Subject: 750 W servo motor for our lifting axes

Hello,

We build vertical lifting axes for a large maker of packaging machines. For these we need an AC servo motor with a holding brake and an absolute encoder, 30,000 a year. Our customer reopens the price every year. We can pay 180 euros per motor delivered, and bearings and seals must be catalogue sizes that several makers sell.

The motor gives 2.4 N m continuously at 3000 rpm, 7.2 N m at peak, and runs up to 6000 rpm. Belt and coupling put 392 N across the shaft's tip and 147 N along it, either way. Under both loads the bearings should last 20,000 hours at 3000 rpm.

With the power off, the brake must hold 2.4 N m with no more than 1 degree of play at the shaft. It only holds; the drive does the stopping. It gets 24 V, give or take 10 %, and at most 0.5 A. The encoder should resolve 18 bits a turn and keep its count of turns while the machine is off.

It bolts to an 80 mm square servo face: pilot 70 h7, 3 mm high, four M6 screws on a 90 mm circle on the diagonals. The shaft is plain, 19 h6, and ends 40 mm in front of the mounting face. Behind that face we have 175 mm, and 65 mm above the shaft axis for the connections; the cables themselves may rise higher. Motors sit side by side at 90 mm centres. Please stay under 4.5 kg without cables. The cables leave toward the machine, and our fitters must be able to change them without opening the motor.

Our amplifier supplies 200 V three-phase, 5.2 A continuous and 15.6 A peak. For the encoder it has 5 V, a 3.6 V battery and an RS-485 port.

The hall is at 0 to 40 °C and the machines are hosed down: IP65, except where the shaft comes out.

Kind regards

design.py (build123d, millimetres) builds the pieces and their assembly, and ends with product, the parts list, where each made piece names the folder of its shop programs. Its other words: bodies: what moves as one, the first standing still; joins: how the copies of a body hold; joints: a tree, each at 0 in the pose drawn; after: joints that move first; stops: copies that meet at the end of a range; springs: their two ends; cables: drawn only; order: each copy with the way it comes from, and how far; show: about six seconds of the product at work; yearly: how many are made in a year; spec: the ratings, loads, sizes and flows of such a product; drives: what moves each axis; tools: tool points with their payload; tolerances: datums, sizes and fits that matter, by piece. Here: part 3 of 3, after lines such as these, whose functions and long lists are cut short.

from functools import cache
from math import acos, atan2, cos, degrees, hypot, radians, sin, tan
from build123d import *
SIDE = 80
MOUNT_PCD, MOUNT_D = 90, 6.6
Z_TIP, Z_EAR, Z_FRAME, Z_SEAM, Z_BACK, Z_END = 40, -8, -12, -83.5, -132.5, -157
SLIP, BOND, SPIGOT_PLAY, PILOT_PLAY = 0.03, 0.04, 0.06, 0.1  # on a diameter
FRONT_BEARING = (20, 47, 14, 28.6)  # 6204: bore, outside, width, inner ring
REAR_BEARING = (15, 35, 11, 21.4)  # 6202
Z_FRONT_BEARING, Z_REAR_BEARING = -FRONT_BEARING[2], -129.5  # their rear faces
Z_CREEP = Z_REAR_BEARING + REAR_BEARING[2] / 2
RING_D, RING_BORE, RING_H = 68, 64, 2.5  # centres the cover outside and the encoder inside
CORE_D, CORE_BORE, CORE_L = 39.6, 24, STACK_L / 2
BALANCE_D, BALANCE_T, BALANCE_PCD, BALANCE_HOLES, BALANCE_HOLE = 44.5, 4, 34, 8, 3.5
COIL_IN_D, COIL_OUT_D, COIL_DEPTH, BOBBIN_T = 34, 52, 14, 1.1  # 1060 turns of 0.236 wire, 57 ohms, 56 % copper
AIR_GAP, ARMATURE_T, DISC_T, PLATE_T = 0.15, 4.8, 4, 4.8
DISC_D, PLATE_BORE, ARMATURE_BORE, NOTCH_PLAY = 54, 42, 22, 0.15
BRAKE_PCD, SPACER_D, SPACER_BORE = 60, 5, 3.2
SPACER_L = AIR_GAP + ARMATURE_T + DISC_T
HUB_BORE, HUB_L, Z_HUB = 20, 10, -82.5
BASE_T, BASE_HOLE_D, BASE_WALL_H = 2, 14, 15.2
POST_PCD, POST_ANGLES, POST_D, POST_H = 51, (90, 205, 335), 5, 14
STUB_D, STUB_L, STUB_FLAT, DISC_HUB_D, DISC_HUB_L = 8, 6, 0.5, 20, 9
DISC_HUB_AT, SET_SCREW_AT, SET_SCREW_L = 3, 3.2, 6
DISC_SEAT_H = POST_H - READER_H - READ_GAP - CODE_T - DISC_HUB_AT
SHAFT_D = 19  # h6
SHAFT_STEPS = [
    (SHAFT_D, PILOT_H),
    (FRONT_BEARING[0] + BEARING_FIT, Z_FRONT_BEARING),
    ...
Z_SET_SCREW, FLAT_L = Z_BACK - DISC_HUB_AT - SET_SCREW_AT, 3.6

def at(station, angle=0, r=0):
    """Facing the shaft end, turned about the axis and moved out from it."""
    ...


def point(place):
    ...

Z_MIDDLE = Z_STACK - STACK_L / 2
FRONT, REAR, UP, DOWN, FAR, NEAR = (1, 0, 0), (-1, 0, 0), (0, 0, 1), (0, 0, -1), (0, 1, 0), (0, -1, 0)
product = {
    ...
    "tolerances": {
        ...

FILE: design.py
        "Shaft": {"general": "ISO 2768-mK", "datums": [[FRONT_BEARING[0] / 2 + 2, 0, Z_FRONT_BEARING], [FRONT_BEARING[0] / 2, 0, Z_FRONT_BEARING / 2]], "features": [
            {"at": [SHAFT_D / 2, 0, Z_TIP / 2], "size": "h6", "position": 0.02, "ra": 0.8},
            {"at": [FRONT_BEARING[0] / 2, 0, Z_FRONT_BEARING / 2], "size": [-0.008, 0.001], "ra": 0.4},  # 20 k5
            {"at": [(SLIP - CORE_BORE) / 2, 0, Z_MIDDLE], "size": "h6", "position": 0.02},
            {"at": [(SLIP - HUB_BORE) / 2, 0, Z_HUB - HUB_L / 2], "size": "h6", "position": 0.02},
            {"at": [REAR_BEARING[0] / 2, 0, Z_CREEP], "size": [-0.009, 0], "position": 0.02, "ra": 0.4},  # 15 k5
            {"at": [-SHAFT_STEPS[-1][0] / 2, 0, Z_SET_SCREW], "size": "h6", "position": 0.02, "ra": 0.4},
            {"at": [HUB_BORE / 2 + 0.5, 0, Z_HUB], "place": 0.1},
            {"at": [REAR_BEARING[0] / 2 + 1, 0, Z_REAR_BEARING + REAR_BEARING[2]], "place": 0.05},
            {"at": [STUB_D / 2 + 1, 0, Z_BACK - DISC_HUB_AT], "place": 0.05}]},
        **{name: {"general": "ISO 2768-mK", "datums": [[-bore / 2 - 2, 0, 0]], "features": [{"at": [-bore / 2, 0, length / 2], "size": "H7"}]}
           for name, bore, length in (("Rotor core", CORE_BORE, CORE_L), ("Balance disc", CORE_BORE, BALANCE_T), ("Brake hub", HUB_BORE, HUB_L))},
        "Disc hub": {"general": "ISO 2768-mK", "datums": [[STUB_D / 2 + 1, 0, 0], [STUB_D / 2, 0, SET_SCREW_AT]], "features": [
            {"at": [STUB_D / 2, 0, SET_SCREW_AT], "size": "H7"},
            {"at": [DISC_HUB_D / 2 - 1, 0, DISC_SEAT_H], "place": 0.03}]},
        "Encoder base": {"general": "ISO 2768-mK", "datums": [[RING_BORE / 2 - 3, 0, 0]], "features": [
            {"at": [RING_BORE / 2 - 0.1, 0, BASE_T / 2], "size": [-0.15, 0.15]},
            {"at": [POST_D / 2 - 0.8, POST_PCD / 2, POST_H], "place": 0.1}]},
        # these three set the brake's gap
        "Brake spacer": {"general": "ISO 2768-mK", "datums": [[SPACER_D / 2 - 0.4, 0, 0]], "features": [{"at": [SPACER_D / 2 - 0.4, 0, SPACER_L], "place": 0.02}]},
        "Brake armature": {"general": "ISO 2768-mK", "datums": [[COIL_IN_D / 2, 0, 0]], "features": [{"at": [COIL_IN_D / 2, 0, ARMATURE_T], "place": 0.01}]},
        "Friction disc": {"general": "ISO 2768-mK", "datums": [[DISC_D / 2 - 3, 0, 0]], "features": [{"at": [DISC_D / 2 - 3, 0, DISC_T], "place": 0.02}]},
    },
    "spec": {
        # the 200 V come from the amplifier, not straight from the mains, and IP65 leaves out the gap round the shaft
        "size": [None, SIDE, None], "grams": 4000, "volts": 200, "watts": 750, "ip": 65, "rpm": 3000, "celsius": [0, 40],
        "mates": [["Front flange-1", f"PCD {MOUNT_PCD}"]],
        "loads": [{"on": "Shaft-1", "newtons": 392, "way": [0, 0, -1], "at": point(at(Z_TIP))}, {"on": "Shaft-1", "newtons": 147, "way": REAR, "at": point(at(Z_TIP))},
                  {"joint": "shaft", "newton_metres": 7.2}],
    },
}
